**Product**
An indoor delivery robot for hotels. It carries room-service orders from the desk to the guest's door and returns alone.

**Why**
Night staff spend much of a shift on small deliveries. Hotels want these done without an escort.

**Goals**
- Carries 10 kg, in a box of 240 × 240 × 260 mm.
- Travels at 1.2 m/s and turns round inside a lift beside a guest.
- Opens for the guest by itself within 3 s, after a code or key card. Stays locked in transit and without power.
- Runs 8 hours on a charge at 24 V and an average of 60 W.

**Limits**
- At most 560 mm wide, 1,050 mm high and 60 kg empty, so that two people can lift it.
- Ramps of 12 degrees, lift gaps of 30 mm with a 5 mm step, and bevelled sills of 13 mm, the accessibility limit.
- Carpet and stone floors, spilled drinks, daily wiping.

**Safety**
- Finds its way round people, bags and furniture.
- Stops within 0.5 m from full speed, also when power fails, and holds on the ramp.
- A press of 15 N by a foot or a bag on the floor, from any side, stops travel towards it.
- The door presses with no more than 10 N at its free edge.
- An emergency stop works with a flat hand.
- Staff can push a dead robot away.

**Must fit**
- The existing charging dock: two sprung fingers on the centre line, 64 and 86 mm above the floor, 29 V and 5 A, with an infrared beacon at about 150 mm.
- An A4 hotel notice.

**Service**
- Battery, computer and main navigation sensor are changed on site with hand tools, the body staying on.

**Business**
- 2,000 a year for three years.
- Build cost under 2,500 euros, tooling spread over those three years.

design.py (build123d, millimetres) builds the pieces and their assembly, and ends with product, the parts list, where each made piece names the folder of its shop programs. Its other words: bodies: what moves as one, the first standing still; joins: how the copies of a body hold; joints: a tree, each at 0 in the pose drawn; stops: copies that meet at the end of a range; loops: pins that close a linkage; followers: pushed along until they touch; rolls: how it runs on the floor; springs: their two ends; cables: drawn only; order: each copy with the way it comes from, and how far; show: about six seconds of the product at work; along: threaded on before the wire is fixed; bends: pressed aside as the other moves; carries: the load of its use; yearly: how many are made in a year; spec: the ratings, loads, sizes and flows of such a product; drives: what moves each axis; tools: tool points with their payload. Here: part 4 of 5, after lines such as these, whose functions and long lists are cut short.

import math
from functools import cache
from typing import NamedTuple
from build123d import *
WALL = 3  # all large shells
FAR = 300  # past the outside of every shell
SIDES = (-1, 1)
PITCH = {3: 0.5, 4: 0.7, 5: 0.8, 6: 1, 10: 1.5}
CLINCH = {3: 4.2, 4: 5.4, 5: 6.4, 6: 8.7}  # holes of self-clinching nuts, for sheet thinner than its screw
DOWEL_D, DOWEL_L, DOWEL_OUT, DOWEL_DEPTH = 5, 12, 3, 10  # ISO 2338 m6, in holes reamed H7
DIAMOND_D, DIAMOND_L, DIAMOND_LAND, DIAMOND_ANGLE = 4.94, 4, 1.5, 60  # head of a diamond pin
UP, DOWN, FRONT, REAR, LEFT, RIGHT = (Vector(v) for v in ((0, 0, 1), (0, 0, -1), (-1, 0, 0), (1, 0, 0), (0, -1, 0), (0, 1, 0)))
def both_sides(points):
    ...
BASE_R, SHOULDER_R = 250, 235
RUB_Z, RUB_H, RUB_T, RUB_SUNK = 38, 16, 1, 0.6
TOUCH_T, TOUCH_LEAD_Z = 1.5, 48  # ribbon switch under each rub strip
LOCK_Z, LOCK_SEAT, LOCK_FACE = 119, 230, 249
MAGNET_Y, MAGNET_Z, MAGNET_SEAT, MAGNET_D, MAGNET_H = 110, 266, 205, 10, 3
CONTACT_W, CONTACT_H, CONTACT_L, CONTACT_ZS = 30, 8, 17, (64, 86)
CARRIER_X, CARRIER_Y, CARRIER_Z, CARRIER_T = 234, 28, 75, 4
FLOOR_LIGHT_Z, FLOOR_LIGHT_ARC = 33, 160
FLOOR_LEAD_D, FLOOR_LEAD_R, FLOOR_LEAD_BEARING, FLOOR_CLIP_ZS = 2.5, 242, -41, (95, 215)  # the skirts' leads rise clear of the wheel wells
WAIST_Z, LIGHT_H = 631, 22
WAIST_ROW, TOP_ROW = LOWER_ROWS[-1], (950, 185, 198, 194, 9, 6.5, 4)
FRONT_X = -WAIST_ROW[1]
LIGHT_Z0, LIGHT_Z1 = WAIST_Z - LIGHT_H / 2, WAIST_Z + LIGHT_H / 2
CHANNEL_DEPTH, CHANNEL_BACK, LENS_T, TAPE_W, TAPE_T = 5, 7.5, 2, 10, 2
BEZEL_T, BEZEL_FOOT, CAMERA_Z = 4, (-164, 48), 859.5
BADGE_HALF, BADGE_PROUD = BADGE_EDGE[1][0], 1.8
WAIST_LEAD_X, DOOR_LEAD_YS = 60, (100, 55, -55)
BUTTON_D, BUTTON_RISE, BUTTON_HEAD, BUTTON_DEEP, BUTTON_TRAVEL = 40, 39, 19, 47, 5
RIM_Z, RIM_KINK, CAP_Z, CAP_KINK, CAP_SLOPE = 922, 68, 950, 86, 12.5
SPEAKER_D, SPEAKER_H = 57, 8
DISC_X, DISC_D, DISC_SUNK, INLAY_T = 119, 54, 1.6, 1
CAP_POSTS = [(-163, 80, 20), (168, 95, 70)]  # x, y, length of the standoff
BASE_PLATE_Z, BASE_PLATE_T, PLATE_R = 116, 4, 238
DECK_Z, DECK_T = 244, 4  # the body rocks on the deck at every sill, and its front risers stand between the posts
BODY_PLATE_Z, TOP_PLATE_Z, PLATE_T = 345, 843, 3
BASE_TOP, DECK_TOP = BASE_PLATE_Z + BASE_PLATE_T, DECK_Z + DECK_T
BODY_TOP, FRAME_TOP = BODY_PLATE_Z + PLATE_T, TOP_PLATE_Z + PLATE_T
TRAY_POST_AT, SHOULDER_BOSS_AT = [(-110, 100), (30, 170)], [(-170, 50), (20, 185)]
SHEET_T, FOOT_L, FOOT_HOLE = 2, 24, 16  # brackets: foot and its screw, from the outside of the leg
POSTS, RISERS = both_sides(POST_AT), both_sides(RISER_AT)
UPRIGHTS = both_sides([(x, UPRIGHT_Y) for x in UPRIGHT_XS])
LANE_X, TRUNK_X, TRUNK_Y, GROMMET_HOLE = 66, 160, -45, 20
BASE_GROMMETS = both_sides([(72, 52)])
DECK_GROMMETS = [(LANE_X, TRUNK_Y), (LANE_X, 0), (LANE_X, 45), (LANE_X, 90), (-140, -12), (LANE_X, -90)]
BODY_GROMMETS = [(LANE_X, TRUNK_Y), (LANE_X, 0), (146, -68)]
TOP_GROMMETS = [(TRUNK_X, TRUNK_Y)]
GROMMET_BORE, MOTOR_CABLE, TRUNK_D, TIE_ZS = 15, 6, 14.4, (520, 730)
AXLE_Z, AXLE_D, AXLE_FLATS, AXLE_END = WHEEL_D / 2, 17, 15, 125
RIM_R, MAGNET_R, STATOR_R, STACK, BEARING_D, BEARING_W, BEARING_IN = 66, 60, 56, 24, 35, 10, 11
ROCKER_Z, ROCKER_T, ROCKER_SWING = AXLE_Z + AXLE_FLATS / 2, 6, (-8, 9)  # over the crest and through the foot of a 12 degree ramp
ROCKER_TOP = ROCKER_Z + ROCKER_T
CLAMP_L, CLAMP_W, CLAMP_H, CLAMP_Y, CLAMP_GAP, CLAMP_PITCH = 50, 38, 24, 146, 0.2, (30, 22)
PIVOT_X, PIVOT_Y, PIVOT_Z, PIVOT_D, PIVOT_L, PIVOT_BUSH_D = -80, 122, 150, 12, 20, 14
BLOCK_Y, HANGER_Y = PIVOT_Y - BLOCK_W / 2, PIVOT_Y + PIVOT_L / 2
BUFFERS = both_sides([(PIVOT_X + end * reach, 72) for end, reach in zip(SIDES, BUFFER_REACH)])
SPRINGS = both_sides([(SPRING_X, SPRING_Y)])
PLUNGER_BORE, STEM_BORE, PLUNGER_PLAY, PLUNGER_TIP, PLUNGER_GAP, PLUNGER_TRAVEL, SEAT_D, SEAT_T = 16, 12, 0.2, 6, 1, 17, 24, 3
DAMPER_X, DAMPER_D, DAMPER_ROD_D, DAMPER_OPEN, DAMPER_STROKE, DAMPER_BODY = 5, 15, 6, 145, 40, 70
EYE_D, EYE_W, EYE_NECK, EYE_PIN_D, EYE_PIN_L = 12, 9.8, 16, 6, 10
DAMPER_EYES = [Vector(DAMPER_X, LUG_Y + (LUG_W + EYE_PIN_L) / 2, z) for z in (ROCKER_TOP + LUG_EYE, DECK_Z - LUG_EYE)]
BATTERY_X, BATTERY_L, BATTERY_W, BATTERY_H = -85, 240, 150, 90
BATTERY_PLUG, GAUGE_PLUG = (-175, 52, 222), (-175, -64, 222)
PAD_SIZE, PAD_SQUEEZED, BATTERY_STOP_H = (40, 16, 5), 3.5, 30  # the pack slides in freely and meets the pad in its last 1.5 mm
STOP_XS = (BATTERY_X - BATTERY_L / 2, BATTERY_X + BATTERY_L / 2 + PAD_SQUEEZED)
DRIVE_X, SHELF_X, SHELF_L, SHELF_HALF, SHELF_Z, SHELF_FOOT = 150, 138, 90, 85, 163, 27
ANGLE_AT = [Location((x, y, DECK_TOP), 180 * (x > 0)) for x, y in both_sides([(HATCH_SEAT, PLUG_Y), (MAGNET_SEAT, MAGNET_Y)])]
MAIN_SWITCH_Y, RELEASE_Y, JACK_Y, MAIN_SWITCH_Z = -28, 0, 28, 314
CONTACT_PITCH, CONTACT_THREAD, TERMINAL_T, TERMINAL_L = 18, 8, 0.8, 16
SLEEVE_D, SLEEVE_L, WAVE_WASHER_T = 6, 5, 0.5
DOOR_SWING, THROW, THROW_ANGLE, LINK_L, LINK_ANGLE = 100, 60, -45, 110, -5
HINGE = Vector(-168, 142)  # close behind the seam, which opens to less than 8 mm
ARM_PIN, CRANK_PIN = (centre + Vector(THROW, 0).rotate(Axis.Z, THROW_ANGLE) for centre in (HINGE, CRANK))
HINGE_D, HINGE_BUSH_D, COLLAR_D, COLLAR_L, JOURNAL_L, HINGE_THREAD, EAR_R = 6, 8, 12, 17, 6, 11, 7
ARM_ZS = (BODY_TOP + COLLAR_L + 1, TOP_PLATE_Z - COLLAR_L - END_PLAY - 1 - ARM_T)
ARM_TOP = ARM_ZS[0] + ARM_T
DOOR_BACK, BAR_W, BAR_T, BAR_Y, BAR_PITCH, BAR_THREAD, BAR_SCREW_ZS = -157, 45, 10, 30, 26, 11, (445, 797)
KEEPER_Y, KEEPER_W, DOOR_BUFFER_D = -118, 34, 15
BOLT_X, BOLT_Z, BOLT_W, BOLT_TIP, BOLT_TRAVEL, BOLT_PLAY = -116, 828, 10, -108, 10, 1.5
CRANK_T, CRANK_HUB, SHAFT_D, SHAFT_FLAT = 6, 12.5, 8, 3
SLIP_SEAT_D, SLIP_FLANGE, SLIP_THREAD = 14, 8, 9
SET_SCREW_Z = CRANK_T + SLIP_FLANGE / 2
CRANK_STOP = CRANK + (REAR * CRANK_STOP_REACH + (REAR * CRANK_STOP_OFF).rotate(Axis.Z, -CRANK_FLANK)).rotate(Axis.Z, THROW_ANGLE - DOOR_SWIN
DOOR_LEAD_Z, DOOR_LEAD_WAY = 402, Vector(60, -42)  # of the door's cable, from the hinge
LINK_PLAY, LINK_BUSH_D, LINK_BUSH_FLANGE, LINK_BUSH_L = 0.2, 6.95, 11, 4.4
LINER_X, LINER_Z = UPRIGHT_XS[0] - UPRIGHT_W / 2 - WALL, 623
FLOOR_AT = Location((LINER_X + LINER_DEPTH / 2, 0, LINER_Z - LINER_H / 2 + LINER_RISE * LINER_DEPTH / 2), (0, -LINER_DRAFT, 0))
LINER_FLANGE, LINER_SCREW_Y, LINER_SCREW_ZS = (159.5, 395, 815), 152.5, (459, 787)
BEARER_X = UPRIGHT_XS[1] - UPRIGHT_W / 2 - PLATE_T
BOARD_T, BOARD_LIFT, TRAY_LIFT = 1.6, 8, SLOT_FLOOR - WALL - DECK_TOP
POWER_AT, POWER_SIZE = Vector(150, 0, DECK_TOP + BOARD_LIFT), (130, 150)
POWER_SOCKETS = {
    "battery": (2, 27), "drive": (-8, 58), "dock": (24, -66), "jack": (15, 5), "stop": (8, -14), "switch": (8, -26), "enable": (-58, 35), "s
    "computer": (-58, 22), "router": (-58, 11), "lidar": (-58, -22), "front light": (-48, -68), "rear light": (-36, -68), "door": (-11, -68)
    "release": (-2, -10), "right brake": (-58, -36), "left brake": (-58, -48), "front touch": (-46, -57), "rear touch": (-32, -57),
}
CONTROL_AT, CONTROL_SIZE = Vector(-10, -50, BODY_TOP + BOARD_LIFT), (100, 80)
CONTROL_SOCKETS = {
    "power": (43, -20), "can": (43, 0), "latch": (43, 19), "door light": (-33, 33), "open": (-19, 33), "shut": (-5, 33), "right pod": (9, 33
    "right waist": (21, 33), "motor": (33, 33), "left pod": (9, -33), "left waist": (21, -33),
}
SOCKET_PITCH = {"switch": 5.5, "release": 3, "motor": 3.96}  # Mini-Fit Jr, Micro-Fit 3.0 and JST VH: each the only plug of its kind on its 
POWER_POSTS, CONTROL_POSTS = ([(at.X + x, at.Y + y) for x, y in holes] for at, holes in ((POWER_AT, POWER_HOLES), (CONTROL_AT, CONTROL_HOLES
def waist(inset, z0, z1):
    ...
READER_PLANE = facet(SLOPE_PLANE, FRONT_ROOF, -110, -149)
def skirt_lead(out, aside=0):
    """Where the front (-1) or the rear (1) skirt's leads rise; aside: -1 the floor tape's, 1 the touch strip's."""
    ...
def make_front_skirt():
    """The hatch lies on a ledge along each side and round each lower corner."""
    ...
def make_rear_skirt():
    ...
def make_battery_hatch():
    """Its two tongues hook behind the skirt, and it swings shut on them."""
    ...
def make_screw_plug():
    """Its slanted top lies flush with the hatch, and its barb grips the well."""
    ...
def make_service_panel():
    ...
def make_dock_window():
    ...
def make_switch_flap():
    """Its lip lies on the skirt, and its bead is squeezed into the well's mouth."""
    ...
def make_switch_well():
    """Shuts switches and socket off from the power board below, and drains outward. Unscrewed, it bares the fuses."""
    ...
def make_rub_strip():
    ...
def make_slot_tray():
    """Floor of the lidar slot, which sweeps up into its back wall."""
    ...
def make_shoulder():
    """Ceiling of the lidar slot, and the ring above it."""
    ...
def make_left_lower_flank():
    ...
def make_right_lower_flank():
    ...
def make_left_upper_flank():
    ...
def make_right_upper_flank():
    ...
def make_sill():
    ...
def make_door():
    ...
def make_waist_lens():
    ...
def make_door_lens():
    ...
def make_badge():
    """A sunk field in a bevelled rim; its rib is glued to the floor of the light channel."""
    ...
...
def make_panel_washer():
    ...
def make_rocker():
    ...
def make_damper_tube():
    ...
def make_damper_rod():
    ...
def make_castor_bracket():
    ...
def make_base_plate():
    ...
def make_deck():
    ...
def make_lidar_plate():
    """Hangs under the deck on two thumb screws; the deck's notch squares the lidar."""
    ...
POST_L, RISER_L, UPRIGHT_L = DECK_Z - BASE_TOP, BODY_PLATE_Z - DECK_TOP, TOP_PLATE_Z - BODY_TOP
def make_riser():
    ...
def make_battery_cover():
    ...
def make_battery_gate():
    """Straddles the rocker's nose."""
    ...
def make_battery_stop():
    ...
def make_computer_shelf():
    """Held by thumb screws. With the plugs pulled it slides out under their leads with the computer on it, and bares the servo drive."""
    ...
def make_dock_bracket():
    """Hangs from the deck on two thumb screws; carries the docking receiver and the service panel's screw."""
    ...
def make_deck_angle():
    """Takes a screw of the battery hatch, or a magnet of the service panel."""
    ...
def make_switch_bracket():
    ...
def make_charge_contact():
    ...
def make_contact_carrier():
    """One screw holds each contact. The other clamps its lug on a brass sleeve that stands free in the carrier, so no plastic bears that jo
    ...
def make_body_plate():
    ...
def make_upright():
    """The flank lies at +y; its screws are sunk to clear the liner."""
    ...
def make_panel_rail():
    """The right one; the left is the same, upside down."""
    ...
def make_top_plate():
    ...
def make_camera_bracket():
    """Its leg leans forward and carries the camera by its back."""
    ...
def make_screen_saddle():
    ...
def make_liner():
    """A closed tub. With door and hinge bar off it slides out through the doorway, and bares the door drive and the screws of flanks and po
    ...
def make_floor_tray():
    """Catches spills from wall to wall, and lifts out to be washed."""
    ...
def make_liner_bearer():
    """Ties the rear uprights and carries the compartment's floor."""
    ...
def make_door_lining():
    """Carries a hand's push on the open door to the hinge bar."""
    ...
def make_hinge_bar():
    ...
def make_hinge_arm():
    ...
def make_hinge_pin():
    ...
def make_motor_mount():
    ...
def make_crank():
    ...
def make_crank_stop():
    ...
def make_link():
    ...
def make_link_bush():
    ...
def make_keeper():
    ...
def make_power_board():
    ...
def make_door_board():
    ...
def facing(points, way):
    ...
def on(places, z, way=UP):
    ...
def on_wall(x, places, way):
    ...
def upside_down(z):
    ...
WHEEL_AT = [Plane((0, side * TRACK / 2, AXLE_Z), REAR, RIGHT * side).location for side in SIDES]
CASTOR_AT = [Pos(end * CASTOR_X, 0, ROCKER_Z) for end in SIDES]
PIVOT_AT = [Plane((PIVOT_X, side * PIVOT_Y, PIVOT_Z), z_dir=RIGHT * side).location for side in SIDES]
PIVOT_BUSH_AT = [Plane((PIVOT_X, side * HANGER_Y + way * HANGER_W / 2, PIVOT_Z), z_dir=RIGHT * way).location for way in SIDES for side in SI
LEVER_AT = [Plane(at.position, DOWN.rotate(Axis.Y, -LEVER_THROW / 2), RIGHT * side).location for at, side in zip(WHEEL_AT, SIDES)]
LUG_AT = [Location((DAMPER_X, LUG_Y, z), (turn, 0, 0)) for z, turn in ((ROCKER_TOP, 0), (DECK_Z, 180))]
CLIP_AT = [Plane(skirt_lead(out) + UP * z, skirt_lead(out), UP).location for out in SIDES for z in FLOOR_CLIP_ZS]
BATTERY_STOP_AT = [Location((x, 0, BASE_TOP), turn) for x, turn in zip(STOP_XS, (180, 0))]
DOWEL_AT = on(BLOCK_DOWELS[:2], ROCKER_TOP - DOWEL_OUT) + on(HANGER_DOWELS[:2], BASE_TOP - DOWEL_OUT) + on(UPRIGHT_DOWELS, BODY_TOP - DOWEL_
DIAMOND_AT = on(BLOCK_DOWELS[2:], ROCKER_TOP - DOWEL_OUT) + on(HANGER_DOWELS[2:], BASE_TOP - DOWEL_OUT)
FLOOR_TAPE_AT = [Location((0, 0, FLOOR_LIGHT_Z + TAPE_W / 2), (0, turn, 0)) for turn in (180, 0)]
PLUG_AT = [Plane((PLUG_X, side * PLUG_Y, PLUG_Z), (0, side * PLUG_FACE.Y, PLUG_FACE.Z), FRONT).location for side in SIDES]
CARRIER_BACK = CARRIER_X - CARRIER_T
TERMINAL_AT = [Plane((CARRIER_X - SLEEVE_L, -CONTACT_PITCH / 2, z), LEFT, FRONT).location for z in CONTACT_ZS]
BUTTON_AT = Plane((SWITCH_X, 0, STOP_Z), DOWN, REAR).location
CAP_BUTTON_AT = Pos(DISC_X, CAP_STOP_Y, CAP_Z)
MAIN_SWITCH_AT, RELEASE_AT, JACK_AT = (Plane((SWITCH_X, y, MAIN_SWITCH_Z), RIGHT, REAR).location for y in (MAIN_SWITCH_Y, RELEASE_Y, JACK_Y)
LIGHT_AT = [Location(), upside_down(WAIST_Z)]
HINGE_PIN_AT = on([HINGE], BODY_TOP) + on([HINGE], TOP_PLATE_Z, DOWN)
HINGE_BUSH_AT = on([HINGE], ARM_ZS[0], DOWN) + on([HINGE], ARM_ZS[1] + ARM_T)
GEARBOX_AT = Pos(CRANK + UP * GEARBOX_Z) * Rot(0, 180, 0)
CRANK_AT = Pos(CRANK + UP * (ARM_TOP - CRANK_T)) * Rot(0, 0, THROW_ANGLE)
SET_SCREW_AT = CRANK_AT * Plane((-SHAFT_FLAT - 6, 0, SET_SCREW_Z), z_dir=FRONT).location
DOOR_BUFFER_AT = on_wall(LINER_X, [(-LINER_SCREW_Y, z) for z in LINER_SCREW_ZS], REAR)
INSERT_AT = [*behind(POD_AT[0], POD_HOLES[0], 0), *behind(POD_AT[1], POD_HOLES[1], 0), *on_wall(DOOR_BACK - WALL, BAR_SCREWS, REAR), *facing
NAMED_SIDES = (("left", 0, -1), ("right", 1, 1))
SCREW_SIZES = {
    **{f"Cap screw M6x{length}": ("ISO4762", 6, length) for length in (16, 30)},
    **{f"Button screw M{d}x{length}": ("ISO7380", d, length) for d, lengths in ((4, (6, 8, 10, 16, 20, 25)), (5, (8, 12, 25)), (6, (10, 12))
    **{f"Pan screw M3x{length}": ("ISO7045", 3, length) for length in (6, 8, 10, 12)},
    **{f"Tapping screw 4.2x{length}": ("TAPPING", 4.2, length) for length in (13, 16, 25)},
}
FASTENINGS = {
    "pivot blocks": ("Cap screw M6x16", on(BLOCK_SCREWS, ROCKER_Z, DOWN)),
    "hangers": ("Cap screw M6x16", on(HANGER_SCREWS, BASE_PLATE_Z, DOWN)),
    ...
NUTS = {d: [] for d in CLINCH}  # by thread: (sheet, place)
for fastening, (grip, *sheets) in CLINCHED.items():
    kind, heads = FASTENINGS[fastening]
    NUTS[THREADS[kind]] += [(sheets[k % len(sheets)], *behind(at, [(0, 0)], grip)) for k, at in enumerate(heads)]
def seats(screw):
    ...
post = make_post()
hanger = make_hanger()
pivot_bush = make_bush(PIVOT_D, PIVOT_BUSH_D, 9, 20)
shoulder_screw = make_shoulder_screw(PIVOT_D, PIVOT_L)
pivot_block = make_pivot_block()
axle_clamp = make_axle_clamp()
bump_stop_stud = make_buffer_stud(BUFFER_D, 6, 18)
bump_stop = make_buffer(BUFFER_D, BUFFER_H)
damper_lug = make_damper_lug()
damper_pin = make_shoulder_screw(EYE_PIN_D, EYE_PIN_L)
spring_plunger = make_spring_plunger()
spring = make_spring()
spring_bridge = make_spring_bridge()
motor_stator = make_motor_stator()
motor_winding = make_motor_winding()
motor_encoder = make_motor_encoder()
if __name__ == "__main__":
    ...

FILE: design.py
    motor_brake = make_motor_brake()
    brake_lever = make_brake_lever()
    motor_rotor = make_motor_rotor()
    tyre = make_tyre()
    motor_bearing = make_motor_bearing()
    castor_plate = make_castor_plate()
    castor_fork = make_castor_fork()
    castor_wheel = make_castor_wheel()
    base_grommet = make_grommet(BASE_PLATE_T, MOTOR_CABLE)
    rocker_switch = make_rocker_switch()
    riser = make_riser()
    deck_angle = make_deck_angle()
    deck_grommet = make_grommet(DECK_T, GROMMET_BORE)
    grommet = make_grommet(PLATE_T, GROMMET_BORE)
    board_standoff = make_standoff(3, BOARD_LIFT)
    stop_button_body = make_stop_body()
    stop_button_head = make_stop_head()
    stop_button_nut = make_stop_nut()
    stop_button_contacts = make_stop_contacts()
    charge_contact = make_charge_contact()
    ring_terminal = make_ring_terminal()
    rub_strip = make_rub_strip()
    touch_strip = make_touch_strip()
    lead_clip = make_lead_clip()
    floor_tape = make_floor_tape()
    screw_plug = make_screw_plug()
    magnet = make_magnet()
    tray_standoff = make_standoff(3, TRAY_LIFT)
    upright = make_upright()
    panel_rail = make_panel_rail()
    door_buffer_stud = make_buffer_stud(DOOR_BUFFER_D, 4, 13)
    door_buffer = make_buffer(DOOR_BUFFER_D, LINER_X - DOOR_BACK)
    hinge_pin = make_hinge_pin()
    hinge_bush = make_bush(HINGE_D, HINGE_BUSH_D, 4, 12)
    hinge_arm = make_hinge_arm()
    link_bush = make_link_bush()
    end_switch = make_end_switch()
    door_tape = make_door_tape()
    door_lens = make_door_lens()
    waist_tape = make_waist_tape()
    waist_lens = make_waist_lens()
    pod_scanner = make_pod_scanner()
    pod_light = make_pod_light()
    speaker = make_speaker()
    front_standoff = make_standoff(4, CAP_POSTS[0][2])
    rear_standoff = make_standoff(4, CAP_POSTS[1][2])
    insert = make_insert()
    flange_bolt = make_flange_bolt()
    thumb_screw = make_thumb_screw()
    dowel = make_dowel()
    diamond_pin = make_diamond_pin()
    contact_sleeve = make_ring(3.2, SLEEVE_D, SLEEVE_L)
    wave_washer = make_ring(3.2, 7, WAVE_WASHER_T)
    tie_mount = make_tie_mount()
    nuts = {d: make_clinch_nut(d) for d in CLINCH}
    screws = {name: make_screw(*size) for name, size in SCREW_SIZES.items()}
    assembly = Compound(
        children=[
            Location() * make_base_plate(),  # Base plate-1
            *[at * post for at in on(POSTS, BASE_TOP)],  # Post
            *[at * hanger for at in on(both_sides([(PIVOT_X, HANGER_Y)]), BASE_TOP)],  # Hanger
            *[at * pivot_bush for at in PIVOT_BUSH_AT],  # Pivot bush
            *[at * shoulder_screw for at in PIVOT_AT],  # Shoulder screw
            Location() * make_rocker(),  # Rocker-1
            *[Location((PIVOT_X, side * BLOCK_Y, ROCKER_TOP), 90 - 90 * side) * pivot_block for side in SIDES],  # Pivot block
            *[at * dowel for at in DOWEL_AT],  # Dowel
            *[at * diamond_pin for at in DIAMOND_AT],  # Diamond pin
            *[at * axle_clamp for at in on(both_sides([(0, CLAMP_Y)]), ROCKER_Z - CLAMP_GAP)],  # Axle clamp
            *[at * bump_stop_stud for at in on(BUFFERS, ROCKER_TOP, DOWN)],  # Bump stop stud
            *[at * bump_stop for at in on(BUFFERS, ROCKER_TOP, DOWN)],  # Bump stop
            *[at * damper_lug for at in LUG_AT],  # Damper lug
            *[at * damper_pin for at in facing([eye + LEFT * EYE_PIN_L / 2 for eye in DAMPER_EYES], RIGHT)],  # Damper pin
            Pos(DAMPER_EYES[0]) * make_damper_rod(),  # Damper rod-1
            Location(DAMPER_EYES[1], (180, 0, 0)) * make_damper_tube(),  # Damper tube-1
            *[at * spring_plunger for at in on(SPRINGS, BASE_TOP)],  # Spring plunger
            *[at * spring for at in on(SPRINGS, BASE_TOP + SEAT_T)],  # Spring
            *[at * spring_bridge for at in on(SPRINGS, BASE_TOP)],  # Spring bridge
            *[at * motor_stator for at in WHEEL_AT],  # Motor stator
            *[at * motor_winding for at in WHEEL_AT],  # Motor winding
            *[at * motor_encoder for at in WHEEL_AT],  # Motor encoder
            *[at * motor_brake for at in WHEEL_AT],  # Motor brake
            *[at * brake_lever for at in LEVER_AT],  # Brake lever
            *[at * motor_rotor for at in WHEEL_AT],  # Motor rotor
            *[at * tyre for at in WHEEL_AT],  # Tyre
            *[at * Pos(0, 0, z) * motor_bearing for at in WHEEL_AT for z in (-BEARING_IN - BEARING_W, BEARING_IN)],  # Motor bearing
            Location() * make_castor_bracket(),  # Castor bracket-1
            *[at * castor_plate for at in CASTOR_AT],  # Castor plate
            *[at * castor_fork for at in CASTOR_AT],  # Castor fork

            *[at * Pos(CASTOR_AXLE) * castor_wheel for at in CASTOR_AT],  # Castor wheel
            *[at * base_grommet for at in on(BASE_GROMMETS, BASE_TOP)],  # Base grommet
            Pos(BATTERY_X, 0, BASE_TOP) * make_battery(),  # Battery-1
            Location() * make_battery_cover(),  # Battery cover-1
            Plane((STOP_XS[1], 0, BASE_TOP + BATTERY_STOP_H - 2 - PAD_SIZE[1] / 2), RIGHT, REAR).location * make_battery_pad(),  # Battery pad-1
            BATTERY_STOP_AT[0] * make_battery_gate(),  # Battery gate-1
            BATTERY_STOP_AT[1] * make_battery_stop(),  # Battery stop-1
            ROUTER.place * make_router(),  # Router-1
            DRIVE.place * make_servo_drive(),  # Servo drive-1
            Location() * make_computer_shelf(),  # Computer shelf-1
            COMPUTER.place * make_computer(),  # Computer-1
            Location() * make_deck(),  # Deck-1
            *[at * riser for at in on(RISERS, DECK_TOP)],  # Riser
            *[at * deck_angle for at in ANGLE_AT],  # Deck angle
            *[at * deck_grommet for at in on(DECK_GROMMETS, DECK_TOP)],  # Deck grommet
            *[at * grommet for at in on(BODY_GROMMETS, BODY_TOP) + on(TOP_GROMMETS, FRAME_TOP)],  # Grommet
            LIDAR.place * make_lidar(),  # Lidar-1
            Location() * make_lidar_plate(),  # Lidar plate-1
            IMU.place * make_inertial_sensor(),  # Inertial sensor-1
            Location() * make_dock_bracket(),  # Dock bracket-1
            RECEIVER.place * make_dock_receiver(),  # Dock receiver-1
            *[at * board_standoff for at in on(POWER_POSTS, DECK_TOP) + on(CONTROL_POSTS, BODY_TOP)],  # Board standoff
            Pos(POWER_AT) * make_power_board(),  # Power board-1
            Pos(CONTROL_AT) * make_door_board(),  # Door board-1
            Location() * make_switch_bracket(),  # Switch bracket-1
            *[at * stop_button_body for at in (BUTTON_AT, CAP_BUTTON_AT)],  # Stop button body
            *[at * stop_button_head for at in (BUTTON_AT, CAP_BUTTON_AT)],  # Stop button head
            *[at * stop_button_nut for at in (BUTTON_AT, CAP_BUTTON_AT * Pos(0, 0, SHEET_T - WALL))],  # Stop button nut
            *[at * stop_button_contacts for at in (BUTTON_AT, CAP_BUTTON_AT)],  # Stop button contacts
            MAIN_SWITCH_AT * rocker_switch,  # Main switch-1
            RELEASE_AT * rocker_switch,  # Brake release switch-1
            Location() * make_switch_well(),  # Switch well-1
            JACK_AT * make_charge_socket(),  # Charge socket-1
            JACK_AT * Pos(0, 0, -SHEET_T - 4) * make_socket_nut(),  # Socket nut-1
            Plane((CARRIER_BACK, 0, CARRIER_Z), RIGHT, REAR).location * make_contact_carrier(),  # Contact carrier-1
            *[Pos(CARRIER_X, 0, z) * charge_contact for z in CONTACT_ZS],  # Charge contact
            *[at * ring_terminal for at in TERMINAL_AT],  # Ring terminal
            *[at * Pos(0, 0, -SLEEVE_L) * contact_sleeve for at in TERMINAL_AT],  # Contact sleeve
            *[at * Pos(0, 0, TERMINAL_T) * wave_washer for at in TERMINAL_AT],  # Wave washer
            Location() * make_front_skirt(),  # Front skirt-1
            Location() * make_rear_skirt(),  # Rear skirt-1
            Location() * make_battery_hatch(),  # Battery hatch-1
            Location() * make_service_panel(),  # Service panel-1
            Location() * make_dock_window(),  # Dock window-1
            Location() * make_switch_flap(),  # Switch flap-1
            Location() * make_stop_cover(),  # Stop cover-1
            Location() * make_slot_tray(),  # Slot tray-1
            Location() * make_shoulder(),  # Shoulder-1
            *[Location((0, 0, RUB_Z), turn) * rub_strip for turn in (180, 0)],  # Rub strip
            *[Location((0, 0, RUB_Z), turn) * touch_strip for turn in (180, 0)],  # Touch strip
            *[at * lead_clip for at in CLIP_AT],  # Lead clip
            *[at * floor_tape for at in FLOOR_TAPE_AT],  # Floor tape
            *[at * screw_plug for at in PLUG_AT],  # Screw plug
            *[at * magnet for at in on_wall(MAGNET_SEAT, [(side * MAGNET_Y, MAGNET_Z) for side in SIDES], REAR)],  # Magnet
            Plane((LOCK_FACE, 0, LOCK_Z), z_dir=REAR).location * make_panel_washer(),  # Panel washer-1
            *[at * tray_standoff for at in on(both_sides(TRAY_POST_AT), DECK_TOP)],  # Tray standoff
            Location() * make_body_plate(),  # Body plate-1
            *[Location((x, y, BODY_TOP), 180 * (y < 0)) * upright for x, y in UPRIGHTS],  # Upright
            *[at * panel_rail for at in (upside_down(BODY_TOP + UPRIGHT_L / 2), Location())],  # Panel rail
            Location() * make_top_plate(),  # Top plate-1
            Location() * make_liner(),  # Liner-1
            FLOOR_AT * make_floor_tray(),  # Floor tray-1
            *[Pos(TRUNK_X, TRUNK_Y, z) * tie_mount for z in TIE_ZS],  # Tie mount
            Plane((BEARER_X, 0, LINER_SCREW_ZS[0]), RIGHT, REAR).location * make_liner_bearer(),  # Liner bearer-1
            *[at * door_buffer_stud for at in DOOR_BUFFER_AT],  # Door buffer stud
            *[at * door_buffer for at in DOOR_BUFFER_AT],  # Door buffer
            *[at * hinge_pin for at in HINGE_PIN_AT],  # Hinge pin
            *[at * hinge_bush for at in HINGE_BUSH_AT],  # Hinge bush
            *[Pos(HINGE + UP * z) * hinge_arm for z in ARM_ZS],  # Hinge arm
            Pos(DOOR_BACK + BAR_T / 2, BAR_Y, ARM_TOP) * make_hinge_bar(),  # Hinge bar-1
            Location() * make_motor_mount(),  # Motor mount-1
            GEARBOX_AT * make_door_gearbox(),  # Door gearbox-1
            GEARBOX_AT * make_door_motor(),  # Door motor-1
            GEARBOX_AT * make_door_motor_tags(),  # Door motor tags-1
            GEARBOX_AT * Rot(0, 0, -THROW_ANGLE) * make_door_shaft(),  # Door shaft-1
            CRANK_AT * make_crank(),  # Crank-1
            CRANK_AT * make_slip_hub(),  # Slip hub-1
            CRANK_AT * make_slip_nut(),  # Slip hub nut-1
            Pos(CRANK_STOP + UP * BODY_TOP) * make_crank_stop(),  # Crank stop-1
            SET_SCREW_AT * make_set_screw(),  # Set screw-1
            Pos(ARM_PIN + UP * (ARM_TOP + LINK_PLAY)) * Rot(0, 0, LINK_ANGLE) * make_link(),  # Link-1
            *[at * link_bush for at in on([ARM_PIN, CRANK_PIN], ARM_TOP, DOWN)],  # Link bush
            *[unit.place * end_switch for unit in END_SWITCHES],  # End switch
            LATCH.place * make_latch(),  # Latch-1
            Pos(BOLT_X, BOLT_TIP, BOLT_Z) * make_latch_bolt(),  # Latch bolt-1
            Location() * make_keeper(),  # Keeper-1
            Location() * make_door(),  # Door-1
            Plane.YZ.offset(DOOR_BACK - WALL).location * make_door_lining(),  # Door lining-1
            Plane((FRONT_X - BADGE_PROUD, 0, WAIST_Z), LEFT, FRONT).location * make_badge(),  # Badge-1
            *[at * door_tape for at in LIGHT_AT],  # Door tape
            *[at * door_lens for at in LIGHT_AT],  # Door lens
            *[at * waist_tape for at in LIGHT_AT],  # Waist tape
            *[at * waist_lens for at in LIGHT_AT],  # Waist lens
            Location() * make_sill(),  # Sill-1
            Location() * make_left_lower_flank(),  # Left lower flank-1
            Location() * make_right_lower_flank(),  # Right lower flank-1
            Location() * make_left_upper_flank(),  # Left upper flank-1
            Location() * make_right_upper_flank(),  # Right upper flank-1
            Location() * make_rear_panel(),  # Rear panel-1
            POD_AT[0] * make_left_pod(),  # Left pod-1
            POD_AT[0] * make_left_pod_lens(),  # Left pod lens-1
            POD_AT[1] * make_right_pod(),  # Right pod-1
            POD_AT[1] * make_right_pod_lens(),  # Right pod lens-1
            *[unit.place * pod_scanner for unit in SCANNERS],  # Pod scanner
            *[unit.place * pod_light for unit in POD_LIGHTS],  # Pod light
            CAMERA.place * make_depth_camera(),  # Depth camera-1
            Location() * make_camera_bracket(),  # Camera bracket-1
            Location() * make_camera_bezel(),  # Camera bezel-1
            Plane((FRONT_X, 0, CAMERA_Z), RIGHT, REAR).location * make_camera_window(),  # Camera window-1
            Location() * make_screen_saddle(),  # Screen saddle-1
            DISPLAY.place * make_touch_screen(),  # Touch screen-1
            Location() * make_cap(),  # Cap-1
            READER_PLANE.offset(-INLAY_T).location * make_reader_window(),  # Reader window-1
            Pos(DISC_X, 0, CAP_Z - DISC_SUNK) * make_antenna_window(),  # Antenna window-1
            READER.place * make_card_reader(),  # Card reader-1
            ANTENNA.place * make_antenna(),  # Antenna-1
            MICROPHONES.place * make_microphone_array(),  # Microphone array-1
            *[at * speaker for at in SPEAKER_AT],  # Speaker
            *[at * front_standoff for at in facing(CAP_SEATS[:2], DOWN)],  # Front standoff
            *[at * rear_standoff for at in facing(CAP_SEATS[2:], DOWN)],  # Rear standoff
            *[at * insert for at in INSERT_AT],  # Insert
            *[at * flange_bolt for at in seats("Flange bolt")],  # Flange bolt
            *[at * thumb_screw for at in seats("Thumb screw")],  # Thumb screw
            *[at * nuts[3] for _, at in NUTS[3]],  # Clinch nut M3
            *[at * nuts[4] for _, at in NUTS[4]],  # Clinch nut M4
            *[at * nuts[5] for _, at in NUTS[5]],  # Clinch nut M5
            *[at * nuts[6] for _, at in NUTS[6]],  # Clinch nut M6
            *[at * screws["Cap screw M6x16"] for at in seats("Cap screw M6x16")],  # Cap screw M6x16
            *[at * screws["Cap screw M6x30"] for at in seats("Cap screw M6x30")],  # Cap screw M6x30
            *[at * screws["Button screw M4x6"] for at in seats("Button screw M4x6")],  # Button screw M4x6
            *[at * screws["Button screw M4x8"] for at in seats("Button screw M4x8")],  # Button screw M4x8
            *[at * screws["Button screw M4x10"] for at in seats("Button screw M4x10")],  # Button screw M4x10
            *[at * screws["Button screw M4x16"] for at in seats("Button screw M4x16")],  # Button screw M4x16
            *[at * screws["Button screw M4x20"] for at in seats("Button screw M4x20")],  # Button screw M4x20
            *[at * screws["Button screw M4x25"] for at in seats("Button screw M4x25")],  # Button screw M4x25
            *[at * screws["Button screw M5x8"] for at in seats("Button screw M5x8")],  # Button screw M5x8
            *[at * screws["Button screw M5x12"] for at in seats("Button screw M5x12")],  # Button screw M5x12
            *[at * screws["Button screw M5x25"] for at in seats("Button screw M5x25")],  # Button screw M5x25
            *[at * screws["Button screw M6x10"] for at in seats("Button screw M6x10")],  # Button screw M6x10
            *[at * screws["Button screw M6x12"] for at in seats("Button screw M6x12")],  # Button screw M6x12
            *[at * screws["Pan screw M3x6"] for at in seats("Pan screw M3x6")],  # Pan screw M3x6
            *[at * screws["Pan screw M3x8"] for at in seats("Pan screw M3x8")],  # Pan screw M3x8
            *[at * screws["Pan screw M3x10"] for at in seats("Pan screw M3x10")],  # Pan screw M3x10
            *[at * screws["Pan screw M3x12"] for at in seats("Pan screw M3x12")],  # Pan screw M3x12
            *[at * screws["Tapping screw 4.2x13"] for at in seats("Tapping screw 4.2x13")],  # Tapping screw 4.2x13
            *[at * screws["Tapping screw 4.2x16"] for at in seats("Tapping screw 4.2x16")],  # Tapping screw 4.2x16
            *[at * screws["Tapping screw 4.2x25"] for at in seats("Tapping screw 4.2x25")],  # Tapping screw 4.2x25
        ]
    )


# ---------------------------------------------------------------- harness

BEND = 3.3  # radius of a cable's bends, in diameters
FRONT_LANE, REAR_LANE = LANE_X - 3.5, LANE_X + 3.5
FLANK_LANE = 158  # between liner and flank
BIGHT_Z = FRAME_TOP + 6  # of the spare cable under the cap
ON_POWER = {name: POWER_AT + Vector(*at, BOARD_T) for name, at in POWER_SOCKETS.items()}
ON_CONTROL = {name: CONTROL_AT + Vector(*at, BOARD_T) for name, at in CONTROL_SOCKETS.items()}


def lead(d, colour, *corners, end_on=("frame", 0)):
    """A cable along straight runs with rounded corners. end_on: the body that carries its last corners, and how many."""
    points = [Vector(corner) for corner in corners]
    ways = [(b - a).normalized() for a, b in zip(points, points[1:])]
    bodies = ["frame"] * (len(points) - end_on[1]) + [end_on[0]] * end_on[1]
    stations = [(bodies[0], points[0], ways[0])]
    for body, corner, before, after in zip(bodies[1:], points[1:], ways, ways[1:]):
        half = math.radians(before.get_angle(after)) / 2
        run, sag = BEND * d * math.tan(half), BEND * d * (1 / math.cos(half) - 1)
        middle = [(body, corner + (after - before).normalized() * sag, (before + after).normalized())]
        stations += [(body, corner - before * run, before), *middle * (half > 0.4), (body, corner + after * run, after)]
    stations.append((bodies[-1], points[-1], ways[-1]))
    return {"d": d, "finish": f"{colour} rubber", "through": [[body, xyz(at), xyz(way)] for body, at, way in stations]}


def xyz(vector):
    return [round(value, 4) for value in Vector(vector)]


def level(point, z):
    return Vector(*tuple(point)[:2], z)


def down_to(socket, z):
    return level(socket, z), socket


def to_lane(port, x, y, z=222):
    """From a plug on the computer's back, up and forward over its case to a grommet of the deck."""
    start, turn = COMPUTER.plug(port), COMPUTER.plug(port, 15.5)
    return start, turn, level(turn, z), Vector(SHELF_X, start.Y, z), Vector(x, y, z)


def at_place(place, *point):
    return (place * Pos(*point)).position


def base_harness():
    over_battery, plug_z, lidar_z = ROUTER.plug("power").Z, DRIVE.plug("power").Z, LIDAR.plug("power").Z
    light_y, heavy_y, lidar_hole, brake_hole = DECK_GROMMETS[2][1], DECK_GROMMETS[3][1], DECK_GROMMETS[4], Vector(DECK_GROMMETS[5])
    enable, bus, beacon = DRIVE.plug("enable", 18), DRIVE.plug("can", 14), RECEIVER.plug("usb", 10.5)
    cables = [
        lead(6, "red", BATTERY_PLUG, (20, *BATTERY_PLUG[1:]), (FRONT_LANE, heavy_y, BATTERY_PLUG[2]), (FRONT_LANE, heavy_y, 314), *down_to(ON_POWER["battery"], 314)),
        lead(6, "red", DRIVE.plug("power"), DRIVE.plug("power", 32), (REAR_LANE, heavy_y, 200), (REAR_LANE, heavy_y, 303), *down_to(ON_POWER["drive"], 303)),
        lead(3.5, "yellow", *to_lane("power", REAR_LANE, light_y), (REAR_LANE, light_y, 283), *down_to(ON_POWER["computer"], 283)),
        lead(3.5, "yellow", ROUTER.plug("power"), ROUTER.plug("power", 22), (FRONT_LANE, light_y, over_battery), (FRONT_LANE, light_y, 289), *down_to(ON_POWER["router"], 289)),
        # The lidar's leads have bights on the deck, so that it is plugged outside the hatch
        lead(3, "orange", LIDAR.plug("power"), LIDAR.plug("power", 25), (-137, 85, 256), (-112, 85, 256), (-112, 10, 275), (30, ON_POWER["lidar"].Y, 284), *down_to(ON_POWER["lidar"], 284)),
        lead(4.5, "blue", LIDAR.plug("data"), LIDAR.plug("data", 65), (-97, -70, lidar_z - 10), (lidar_hole[0], -70, 267), level(lidar_hole, 267), level(lidar_hole, over_battery), ROUTER.plug("lidar")),
        lead(4.5, "blue", *to_lane("router", LANE_X, ROUTER.plug("computer").Y, 228), ROUTER.plug("computer")),
        lead(4, "violet", COMPUTER.plug("drive"), level(bus, COMPUTER.plug("drive").Z), bus, DRIVE.plug("can")),
        lead(3.5, "black", *to_lane("imu", FRONT_LANE, 3), (FRONT_LANE, 3, IMU.plug("usb").Z), IMU.plug("usb")),
        lead(3, "black", RECEIVER.plug("usb"), beacon, level(beacon, COMPUTER.plug("dock").Z), COMPUTER.plug("dock")),
        lead(3, "red", at_place(JACK_AT, 0, 0, -13), (ON_POWER["jack"].X, JACK_Y, MAIN_SWITCH_Z), *down_to(ON_POWER["jack"], 280)),
        lead(3.5, "yellow", DRIVE.plug("enable"), enable, level(enable, 162), (LANE_X, light_y - 5, 192), (LANE_X, light_y - 5, 277), *down_to(ON_POWER["enable"], 277)),
        lead(3.5, "grey", *to_lane("signals", LANE_X, light_y + 5), (LANE_X, light_y + 5, 277), *down_to(ON_POWER["signals"], 277)),
        lead(3, "violet", *to_lane("gauge", 90, GAUGE_PLUG[1], 228), (-20, *GAUGE_PLUG[1:]), GAUGE_PLUG),
    ]
    for name, k, side in NAMED_SIDES:
        hole, pole, end = BASE_GROMMETS[k], RIGHT * side, ("front", "rear")[k]
        cables.append(lead(MOTOR_CABLE, "black", DRIVE.plug(name), level(hole, plug_z), level(hole, AXLE_Z - 22), (0, side * 30, AXLE_Z - 22), (0, side * 100, AXLE_Z), (0, side * AXLE_END, AXLE_Z), end_on=("rocker", 3)))
        tail, climb = DRIVE.plug(name) + LEFT * 4.5, brake_hole + REAR * side * 2  # the brake's pair leaves the motor cable at the drive's plug
        turn = tail + FRONT * (12 + side)
        cables.append(lead(2.5, "brown", tail, turn, level(turn, 180), level(climb, 205), level(climb, 289 - 2 * side), *down_to(ON_POWER[f"{name} brake"], 289 - 2 * side)))
        tag, rise = at_place(TERMINAL_AT[k], TERMINAL_L, 0, 2.5), Vector(FLOOR_LEAD_R, 0).rotate(Axis.Z, side / 2 - 37.5)
        cables.append(lead(2.5, ("black", "red")[k], tag, tag + LEFT * 12, level(rise, tag.Z), level(rise, 254), level(rise * 0.96, 294), *down_to(ON_POWER["dock"] + REAR * side * 2, 294)))
        for place, socket, wire in ((MAIN_SWITCH_AT, "switch", 2), (RELEASE_AT, "release", 1.8)):
            tag = at_place(place, side * 3.5, 0, -17.1)
            cables.append(lead(wire, "red", tag, (ON_POWER[socket].X, tag.Y, tag.Z), *down_to(ON_POWER[socket] + pole * SOCKET_PITCH[socket] / 2, 280)))
        tag, out = (at_place(BUTTON_AT, side * 5, y, 8 - BUTTON_DEEP) for y in (-13, 2 * side - 28))
        cables.append(lead(1.4, "yellow", tag, out, level(out, 345), *down_to(ON_POWER["stop"] + pole * 1.25, 320)))
        light, touch = (skirt_lead(side, aside) for aside in SIDES)
        strip = (side * math.sqrt((BASE_R - RUB_SUNK) ** 2 - touch.Y**2), touch.Y, TOUCH_LEAD_Z)
        for kind, colour, z, *foot in (("light", "white", 278, level(light, FLOOR_LIGHT_Z + TAPE_W)), ("touch", "grey", 282, strip, level(touch, TOUCH_LEAD_Z))):
            cables.append(lead(FLOOR_LEAD_D, colour, *foot, level(foot[-1], 254), level(foot[-1] * 0.92, z), (102 + 8 * side, -128, z), *down_to(ON_POWER[f"{end} {kind}"], z)))
    return cables

def body_harness():
    data, usb, supply, lock, coax = (Vector(TRUNK_X + x, TRUNK_Y + y) for x, y in ((3, 2.5), (-3, 2.5), (-2, -3), (2.5, -3), (5.6, -1.2)))
    aerial, radio, climb = ANTENNA.plug("coax", 12), ROUTER.plug("antenna", 12), (LANE_X, TRUNK_Y - 5)
    camera, latch, aside = CAMERA.plug("usb", 16), LATCH.plug("power", 14), lock + LEFT * 36
    tapes = [Vector(waist(CHANNEL_DEPTH, LIGHT_Z0 - 1, LIGHT_Z1 + 1).find_intersection_points(Axis((-FAR, y, WAIST_Z), REAR))[0][0]) for y in DOOR_LEAD_YS]
    turns = [Vector(HINGE.X + 2, tape.Y, WAIST_Z) for tape in tapes]
    cables = [
        lead(4.5, "blue", *to_lane("display", FRONT_LANE, TRUNK_Y, 217), (FRONT_LANE, TRUNK_Y, 400), (110, -28, 400), level(data, 400), level(data, 905), DISPLAY.plug("data", 16), DISPLAY.plug("data")),
        lead(4.5, "black", *to_lane("camera", REAR_LANE, TRUNK_Y), (REAR_LANE, TRUNK_Y, 385), (110, -52, 415), level(usb, 415), level(usb, camera.Z), (100, camera.Y, camera.Z), camera, CAMERA.plug("usb")),
        lead(
            2.8, "black", ANTENNA.plug("coax"), aerial, *[level(at, BIGHT_Z) for at in (aerial, (aerial.X, 70), (150, 70))], level(coax, 870),
            level(coax, 366), level(climb, 366), level(climb, radio.Z), radio, ROUTER.plug("antenna"),
        ),
        lead(3.5, "yellow", ON_POWER["display"], level(ON_POWER["display"], 290), level(ON_POWER["display"] + FRONT * 3, 325), level(ON_POWER["display"] + FRONT * 3, 370), level(supply, 440), level(supply, 900), DISPLAY.plug("power", 16), DISPLAY.plug("power")),
        lead(3.5, "red", ON_POWER["door"], level(ON_POWER["door"], 290), level(ON_POWER["door"] + REAR * 3, 325), level(ON_POWER["door"] + REAR * 3, 385), *down_to(ON_CONTROL["power"], 385)),
        lead(4, "violet", *to_lane("door", REAR_LANE, 0), (REAR_LANE, 0, 385), *down_to(ON_CONTROL["can"], 385)),
        lead(3, "grey", LATCH.plug("power"), latch, level(aside, latch.Z), level(lock, latch.Z), level(lock, 444), level(aside, 444), *down_to(ON_CONTROL["latch"], 444)),
        lead(2.5, "white", *reversed(down_to(ON_CONTROL["door light"], DOOR_LEAD_Z)), level(HINGE + DOOR_LEAD_WAY, DOOR_LEAD_Z), level(HINGE, DOOR_LEAD_Z), HINGE + UP * WAIST_Z, turns[0], tapes[0], end_on=("door", 3)),
        lead(2.5, "white", tapes[1], turns[1], turns[2], tapes[2], end_on=("door", 4)),
    ]
    for name, k, side in NAMED_SIDES:
        tag, switch = at_place(GEARBOX_AT, CAN_TAGS[k]), END_SWITCHES[k]
        cables.append(lead(1.8, ("black", "red")[k], tag, tag + REAR * (11 + 2 * side), *down_to(ON_CONTROL["motor"] + REAR * side * SOCKET_PITCH["motor"] / 2, tag.Z)))
        cables.append(lead(2.5, "grey", switch.plug("signal"), switch.plug("signal", 24), level(switch.plug("signal", 50), 379), *down_to(ON_CONTROL[("shut", "open")[k]], 379)))
        tape, lane = Vector(WAIST_LEAD_X, side * (WAIST_ROW[3] - CHANNEL_DEPTH), WAIST_Z), side * FLANK_LANE
        cables.append(lead(2.5, "white", tape, (tape.X, lane, WAIST_Z), (tape.X, lane, 424), *down_to(ON_CONTROL[f"{name} waist"], 424)))
        turn = POD_LIGHTS[k].plug("power", 10)
        cables.append(lead(2, "white", POD_LIGHTS[k].plug("power"), turn, (turn.X, lane, turn.Z), (turn.X, lane, 430), *down_to(ON_CONTROL[f"{name} pod"], 430)))
    return cables


def cap_lead(d, colour, start, out, port, *bight):
    """From a unit in the cap to the screen, by a bight on the top plate that lets the cap stand 150 mm higher while it is plugged."""
    turn = DISPLAY.plug(port, 12)
    return lead(d, colour, start, out, *[level(at, BIGHT_Z) for at in (out, *bight, turn)], turn, DISPLAY.plug(port))


def head_harness():
    cables = [
        cap_lead(2.5, "black", READER.plug("usb"), READER.plug("usb", 10), "reader", (-115, -146), (-115, -105), (-85, -105)),
        cap_lead(2, "black", MICROPHONES.plug("usb"), MICROPHONES.plug("usb", 10), "microphones", (-135, 115), (-80, 115), (-80, 85)),
        lead(1.4, "yellow", *[at_place(CAP_BUTTON_AT, x, y, 8 - BUTTON_DEEP) for x, y in ((-5, 13), (-5, 26), (5, 26), (5, 13))]),
    ]
    for name, k, side in NAMED_SIDES:
        tag, turn, port = at_place(SPEAKER_AT[k], SPEAKER_TAG), SCANNERS[k].plug("usb", 3), f"{name} scanner"
        cables.append(cap_lead(2, "grey", tag, tag + FRONT * 10, f"{name} speaker", (125, side * 138), (125, side * 100)))
        cables.append(lead(2.5, "black", SCANNERS[k].plug("usb", -PLUG_L), turn, (turn.X, side * 175, turn.Z), (turn.X, side * 175, 865), DISPLAY.plug(port, 22), DISPLAY.plug(port)))
        # The cap's stop button is wired between the two contacts of the rear one, with a bight like the other leads of the cap
        rear, aside = (at_place(BUTTON_AT, side * 5, y, 8 - BUTTON_DEEP) for y in (13, 28 + 2 * side))
        top, above = (at_place(CAP_BUTTON_AT, side * 5, y, 8 - BUTTON_DEEP) for y in (-13, -28))
        climb, cross, bight = Vector(TRUNK_X + side, TRUNK_Y + 5.7), 430 + 3 * side, BIGHT_Z + 1.5 - 1.5 * side
        loop = [level(at, bight) for at in (climb, (140, 60), (90, 60), (90, 40), above)]
        cables.append(lead(1.4, "yellow", rear, aside, level(aside, cross), level(climb, cross), *loop, above, top))
    return cables


# ---------------------------------------------------------------- the product

WHITE, BLUE, BLACK, OPAL, SMOKED = "#ddd8d0 paint", "#1c3f78", "#17181a", "#35dff0 plastic", "#101216 plastic"


def made(material, finish, *names):
    return {name: {"folder": name.lower().replace(" ", "_"), "material": material, "finish": finish} for name in names}


def bought(what, material, finish, grams, threads=None, **more):
    return {"bought": what, "material": material, "finish": finish, "grams": grams, **({"threads": threads} if threads else {}), **more}


def thread(d, z0, z1, at=(0, 0), male=False, pitch=None):
    return {"male": male, "d": d, "pitch": pitch or PITCH[d], "from": [*at, z0], "to": [*at, z1]}


def unit_threads(unit, d):
    return [thread(d, 0, 7, at) for at in unit.holes]


def standoff(d, length, grams):
    name = f"male-female hexagon standoff M{d} x {length} + {2 * d}, {STANDOFF_FLATS[d]} across flats, brass"
    return bought(name, "brass", "brass", grams, [thread(d, -1.5 * PITCH[d], -2 * d, male=True), thread(d, length, length - 2 * d)])


def copies(name, *numbers):
    return [f"{name}-{n}" for n in numbers]


def each(number, *names):
    return [f"{name}-{number}" for name in names]


def screws_of(*fastenings):
    names = []
    for fastening in fastenings:
        kind, heads = FASTENINGS[fastening]
        first = next(k for k, at in enumerate(seats(kind), 1) if at is heads[0])
        names += copies(kind, *range(first, first + len(heads)))
    return names


def put(what, way=UP, travel=80, **more):
    return {"put": [what] if isinstance(what, str) else what, "from": xyz(way), "travel": travel, **more}


def fasten(*fastenings):
    """Steps that drive screws along their own axes."""
    return [put(screws_of(name), Plane(FASTENINGS[name][1][0]).z_dir, 36) for name in fastenings]


NUT_COPIES = [(f"Clinch nut M{d}-{n}", sheet, Plane(at).z_dir) for d in NUTS for n, (sheet, at) in enumerate(NUTS[d], 1)]


def group(name, first, *steps):
    """A sub-assembly; the clinch nuts of its first piece are pressed in before all else."""
    batches = [([nut for nut, sheet, side in NUT_COPIES if sheet == first and side.dot(way) > 0.9], way) for way in (UP, DOWN, FRONT, REAR, LEFT, RIGHT)]
    return {"group": name, "steps": [{"put": [first]}, *[put(batch, way, 12) for batch, way in batches if batch], *steps]}


HUB_MOTOR = "hub servo motor 6.5 inch, 24 V 200 W, 6 N m, Hall sensors and 1024-line encoder, axle 17, with spring-applied brake 6 N m, 24 V 10 W, and its latching hand release"
CASTOR = "swivel castor, top plate 66 x 72, 63 x 22 polyurethane, 60 kg"
GEAR_MOTOR = "worm gear motor 24 V 10 rpm, 3.5 N m, 58 x 40, shaft 8 mm"
STOP_BUTTON = "emergency stop button 22 mm, 40 mm head, push-pull, pull to release, 2 NC"
DAMPER = f"hydraulic damper with eyes 6/15, stroke {DAMPER_STROKE}, length {DAMPER_OPEN}, 300 N in and 100 N out at 50 mm/s"
SLIP_TORQUE = 1.5  # under half of what the worm bears: 5 N at the door's free edge
SLIP_HUB = f"friction torque limiter 25 x 23, bore 8, seat 14, set to {SLIP_TORQUE} N m"
SOLENOID = "solenoid bolt lock 24 V 8 W, spring return, stroke 10, with bevelled bolt, release knob and bolt switch"
BUMP_STOP, DOOR_BUFFER = "rubber foot with stud 25 x 10, M6 x 18, 28 kg", "rubber foot with stud 15 x 20, M4 x 13, 9 kg"
STATOR, ROTOR = ("Motor stator", "Motor winding", "Motor encoder", "Motor brake"), ("Motor rotor", "Tyre")
CASTOR_PARTS = ("Castor plate", "Castor fork", "Castor wheel")
WHEELS = [each(k + 1, *ROTOR) + copies("Motor bearing", 2 * k + 1, 2 * k + 2) for k in (0, 1)]
FOUR = (1, 2, 3, 4)
BLOCKS = copies("Pivot block", 1, 2) + copies("Hanger", 1, 2)
DOWELLED = {f"{name}-{n}": host for name, hosts in (("Dowel", BLOCKS + copies("Upright", *FOUR)), ("Diamond pin", BLOCKS)) for n, host in enumerate(hosts, 1)}

PIECES = {
    **made("PC-ABS", WHITE, "Front skirt", "Rear skirt", "Battery hatch", "Service panel"),
    **made("ABS", WHITE, "Slot tray", "Shoulder", "Sill", "Left upper flank", "Right upper flank", "Door", "Rear panel", "Left pod", "Right pod", "Camera bezel"),
    **made("ABS", f"{BLUE} paint", "Left lower flank", "Right lower flank"),
    **made("ABS", f"{BLUE} plastic", "Rub strip"),
    **made("ABS", "#c9c9c6 plastic", "Liner", "Floor tray"),
    **made("PC-ABS", f"{BLACK} paint", "Cap"),
    **made("PC-ABS V0", f"{BLACK} plastic", "Switch well"),
    **made("PC", OPAL, "Waist lens", "Door lens", "Left pod lens", "Right pod lens"),
    **made("PC", SMOKED, "Dock window", "Badge"),
    **made("acrylic", SMOKED, "Camera window", "Reader window", "Antenna window"),
    **made("TPE", "#ddd8d0 plastic", "Switch flap", "Screw plug"),
    **made("silicone", "#c0202a plastic", "Stop cover"),
    **made("mild steel S235", "zinc steel", "Base plate", "Deck", "Body plate", "Rocker", "Spring bridge", "Castor bracket", "Battery cover", "Battery stop", "Computer shelf"),
    **made("mild steel S235", "zinc steel", "Battery gate", "Lidar plate", "Damper lug"),
    **made("mild steel S235", "zinc steel", "Dock bracket", "Deck angle", "Switch bracket", "Panel rail", "Liner bearer", "Hinge arm", "Motor mount", "Crank", "Link", "Keeper"),
    **made("aluminium 6061-T6", "aluminium", "Post", "Riser", "Upright", "Door lining", "Hinge bar", "Hanger", "Pivot block", "Axle clamp"),
    **made("aluminium 5052-H32", "aluminium", "Top plate", "Screen saddle", "Camera bracket"),
    **made("acetal (POM)", "black plastic", "Spring plunger", "Contact carrier"),
    **made("spring steel", "blackened steel", "Spring"),
    **made("stainless steel 303", "stainless steel", "Hinge pin", "Crank stop"),
    **made("brass C360", "brass", "Link bush"),
    **made("brass C360", "nickel", "Charge contact"),
    **made("FR4", "green plastic", "Power board", "Door board"),
    "Motor stator": bought(HUB_MOTOR, "steel", "steel", 1100),
    "Motor winding": bought(HUB_MOTOR, "copper", "copper", 480),
    "Motor encoder": bought(HUB_MOTOR, "FR4", "green plastic", 20),
    "Motor brake": bought(HUB_MOTOR, "steel", "blackened steel", 950),
    "Brake lever": bought(HUB_MOTOR, "steel", "zinc steel", 28),
    "Motor rotor": bought(HUB_MOTOR, "aluminium", "dark grey paint", 1000),
    "Motor bearing": bought(HUB_MOTOR, "steel", "steel", 39),
    "Tyre": bought(HUB_MOTOR, "rubber", "black rubber", 400),
    "Damper tube": bought(DAMPER, "steel", "black paint", 50),
    "Damper rod": bought(DAMPER, "steel", "chrome", 24),
    "Damper pin": bought("shoulder screw 6 x 10, M5, ISO 7379, 12.9", "alloy steel 12.9", "blackened steel", 5.9, [thread(5, -2.4, -9.5, male=True)]),
    "Castor plate": bought(CASTOR, "zinc steel", "zinc steel", 128),
    "Castor fork": bought(CASTOR, "zinc steel", "zinc steel", 136),
    "Castor wheel": bought(CASTOR, "polyurethane", "dark grey plastic", 64),
    "Door gearbox": bought(GEAR_MOTOR, "zinc alloy", "zinc alloy", 230, [thread(4, 0, -6, at) for at in GEARBOX_HOLES]),
    "Door motor": bought(GEAR_MOTOR, "nickel steel", "nickel", 160),
    "Door motor tags": bought(GEAR_MOTOR, "brass", "brass", 0.22),
    "Door shaft": bought(GEAR_MOTOR, "steel", "steel", 18.7),
    "Slip hub": bought(SLIP_HUB, "steel", "blackened steel", 39, [thread(SLIP_SEAT_D, 0, -SLIP_THREAD, male=True, pitch=1), {**thread(4, 0, 0), "from": [-CRANK_HUB, 0, SET_SCREW_Z], "to": [-SHAFT_D / 2, 0, SET_SCREW_Z]}]),
    "Slip hub nut": bought(SLIP_HUB, "steel", "blackened steel", 14, [thread(SLIP_SEAT_D, 0, -8, pitch=1)]),
    "Latch": bought(SOLENOID, "steel", "zinc steel", 125),
    "Latch bolt": bought(SOLENOID, "steel", "chrome", 32),
    "End switch": bought("flat inductive proximity switch 10-30 V, NPN open collector, range 4", "PBT", "yellow plastic", 12),
    "Stop button body": bought(STOP_BUTTON, "pa6", "black plastic", 14, [thread(22, -13, -0.5, male=True, pitch=1.5)]),
    "Stop button head": bought(STOP_BUTTON, "pa6", "red plastic", 14),
    "Stop button nut": bought(STOP_BUTTON, "pa6", "grey plastic", 4, [thread(22, -8, -2, pitch=1.5)]),
    "Stop button contacts": bought(STOP_BUTTON, "pa6", "grey plastic", 28),
    "Main switch": {"bought": "SWITCH rocker"},
    "Brake release switch": {"bought": "SWITCH rocker"},
    "Touch strip": bought("ribbon contact strip 780 x 16 x 1.5, 24 V, closes at 10 N, with monitoring loop, adhesive on both faces", "PET", "black plastic", 22),
    "Lead clip": bought("self-adhesive cable clip 14 x 14, for 5 mm", "pa6", "black plastic", 0.6),
    "Charge socket": {"bought": "JACK 5.5x2.1"},
    "Socket nut": {"bought": "ISO4035 M8x1"},
    "Ring terminal": bought("insulated ring lug for M3, 2.5 mm2, 27 A", "copper, tinned", "tin", 0.7),
    "Contact sleeve": bought("round spacer M3 x 5, plain, outside 6, tinned brass", "brass", "tin", 0.86),
    "Wave washer": {"bought": "DIN137 M3"},
    "Battery": bought("lithium battery pack 24 V 25 Ah, 40 A, 60 A peak, with protection board, thermistor and CAN gauge", "ABS", "#27457a plastic", 5000),
    "Battery pad": bought("self-adhesive EPDM foam pad 40 x 16 x 5", "foam", "black rubber", 0.45),
    "Servo drive": bought("two-channel hub motor servo drive 24 V, 2 x 15 A, 2 x 30 A peak, CAN, with torque-off input, forward and reverse stop inputs and a 24 V brake output", "aluminium", "black paint", 430),
    "Computer": bought("fanless computer 12 V 18 W with CAN, USB, Ethernet and digital inputs and outputs", "aluminium", "dark grey paint", 850),
    "Router": bought("industrial 4G and wireless router 12 V 3 W", "steel", "black paint", 240),
    "Inertial sensor": bought("six-axis inertial sensor, USB 5 V 0.3 W", "aluminium", "#b3301e paint", 55),
    "Lidar": bought("time-of-flight lidar 25 m, Ethernet, 5 V 3 W", "aluminium", "black plastic", 170, unit_threads(LIDAR, 3)),
    "Pod scanner": bought("time-of-flight scanner 12 m, USB 5 V 1 W", "PC", "black plastic", 45, unit_threads(SCANNERS[0], 3)),
    "Dock receiver": bought("infrared docking receiver, USB 5 V 0.2 W", "ABS", "black plastic", 14, unit_threads(RECEIVER, 3)),
    "Depth camera": bought("binocular colour and depth camera, USB 5 V 2 W", "aluminium", "black paint", 70, unit_threads(CAMERA, 3)),
    "Touch screen": bought("8.9-inch touch panel computer 24 V 9 W with audio amplifier, VESA 75", "glass", "#1d2f4d plastic", 780, unit_threads(DISPLAY, 4)),
    "Microphone array": bought("linear array of four microphones, USB 5 V 0.5 W, self-adhesive", "ABS", "black plastic", 14),
    "Card reader": bought("13.56 MHz card reader, USB 5 V 0.5 W, self-adhesive", "ABS", "black plastic", 15),
    "Antenna": bought("wideband antenna for 4G and wireless, 0.7 to 6 GHz, self-adhesive", "ABS", "black plastic", 12),
    "Speaker": bought(f"voice loudspeaker {SPEAKER_D} mm, 8 ohm 2 W, with adhesive gasket", "zinc steel", "black paint", 24),
    "Pod light": bought("LED module, cyan, 24 V 0.5 W, self-adhesive", "PC", OPAL, 5),
    "Waist tape": bought("LED tape, cyan, 24 V 1.7 W, 350 x 10, self-adhesive", "polyimide", "white plastic", 8),
    "Door tape": bought("LED tape, cyan, 24 V 0.5 W, 108 x 10, self-adhesive", "polyimide", "white plastic", 2.5),
    "Floor tape": bought("LED tape, blue, 24 V 2 W, 685 x 10, self-adhesive", "polyimide", "white plastic", 16),
    "Shoulder screw": bought("shoulder screw 12 x 20, M10, ISO 7379, 12.9", "alloy steel 12.9", "blackened steel", 40.2, [thread(10, -3, -16, male=True)]),
    "Pivot bush": bought("flanged plain bush 12 x 14 x 9, flange 20, plastic", "filled pa6 with solid lubricant", "dark grey plastic", 0.77),
    "Hinge bush": bought("flanged plain bush 6 x 8 x 4, flange 12, plastic", "filled pa6 with solid lubricant", "dark grey plastic", 0.22),
    "Bump stop stud": bought(BUMP_STOP, "zinc steel", "zinc steel", 9.86, [thread(6, 0, 18, male=True)]),
    "Bump stop": bought(BUMP_STOP, "rubber", "black rubber", 4),
    "Door buffer stud": bought(DOOR_BUFFER, "zinc steel", "zinc steel", 2.64, [thread(4, 0, 13, male=True)]),
    "Door buffer": bought(DOOR_BUFFER, "rubber", "black rubber", 3.3),
    "Grommet": bought("quick-fit grommet with tapered lip, EPDM, for a 20 mm hole in a 3 mm plate", "rubber", "black rubber", 1.6),
    "Deck grommet": bought("quick-fit grommet with tapered lip, EPDM, for a 20 mm hole in a 4 mm plate", "rubber", "black rubber", 1.8),
    "Base grommet": bought("split strain-relief grommet, EPDM, for a 6 mm cable and a 20 mm hole in a 4 mm plate", "rubber", "black rubber", 3.1),
    "Board standoff": standoff(3, BOARD_LIFT, 1.8),
    "Tray standoff": standoff(3, TRAY_LIFT, 11),
    "Front standoff": standoff(4, CAP_POSTS[0][2], 7.2),
    "Rear standoff": standoff(4, CAP_POSTS[1][2], 25),
    "Insert": {"bought": "INSERT M4x8"},
    "Magnet": {"bought": f"MAGNET {MAGNET_D}x{MAGNET_H}"},
    "Panel washer": bought("large or penny washer ISO7093 M5, 15 x 1, zinc steel", "mild steel", "zinc steel", 1.21),
    "Flange bolt": bought("hex flange bolt M6 x 16, class 8.8, zinc plated, DIN 6921", "steel, class 8.8", "zinc steel", 8.2, [thread(6, -2, -16, male=True)]),
    "Thumb screw": bought("knurled thumb screw M4 x 8, with collar, head 16 x 9.5", "stainless steel 303", "stainless steel", 8.4, [thread(4, 0, -8, male=True)]),
    "Dowel": {"bought": f"ISO2338 {DOWEL_D}x{DOWEL_L}"},
    "Diamond pin": bought(f"diamond locating pin {DOWEL_D} r6 x {DOWEL_L}, head {DIAMOND_D} x {DIAMOND_L}, lands {DIAMOND_LAND}, hardened and ground", "steel", "steel", 1.6),
    "Tie mount": bought("self-adhesive stand-off mount 25 x 25, with its 3.6 mm tie", "pa6", "black plastic", 2.4),
    **{f"Clinch nut M{d}": {"bought": f"CLINCH M{d}"} for d in CLINCH},
    "Set screw": {"bought": "ISO4026 M4x6"},
    **{name: {"bought": f"{standard} {'M' * (d in PITCH)}{d}x{length}"} for name, (standard, d, length) in SCREW_SIZES.items()},
}
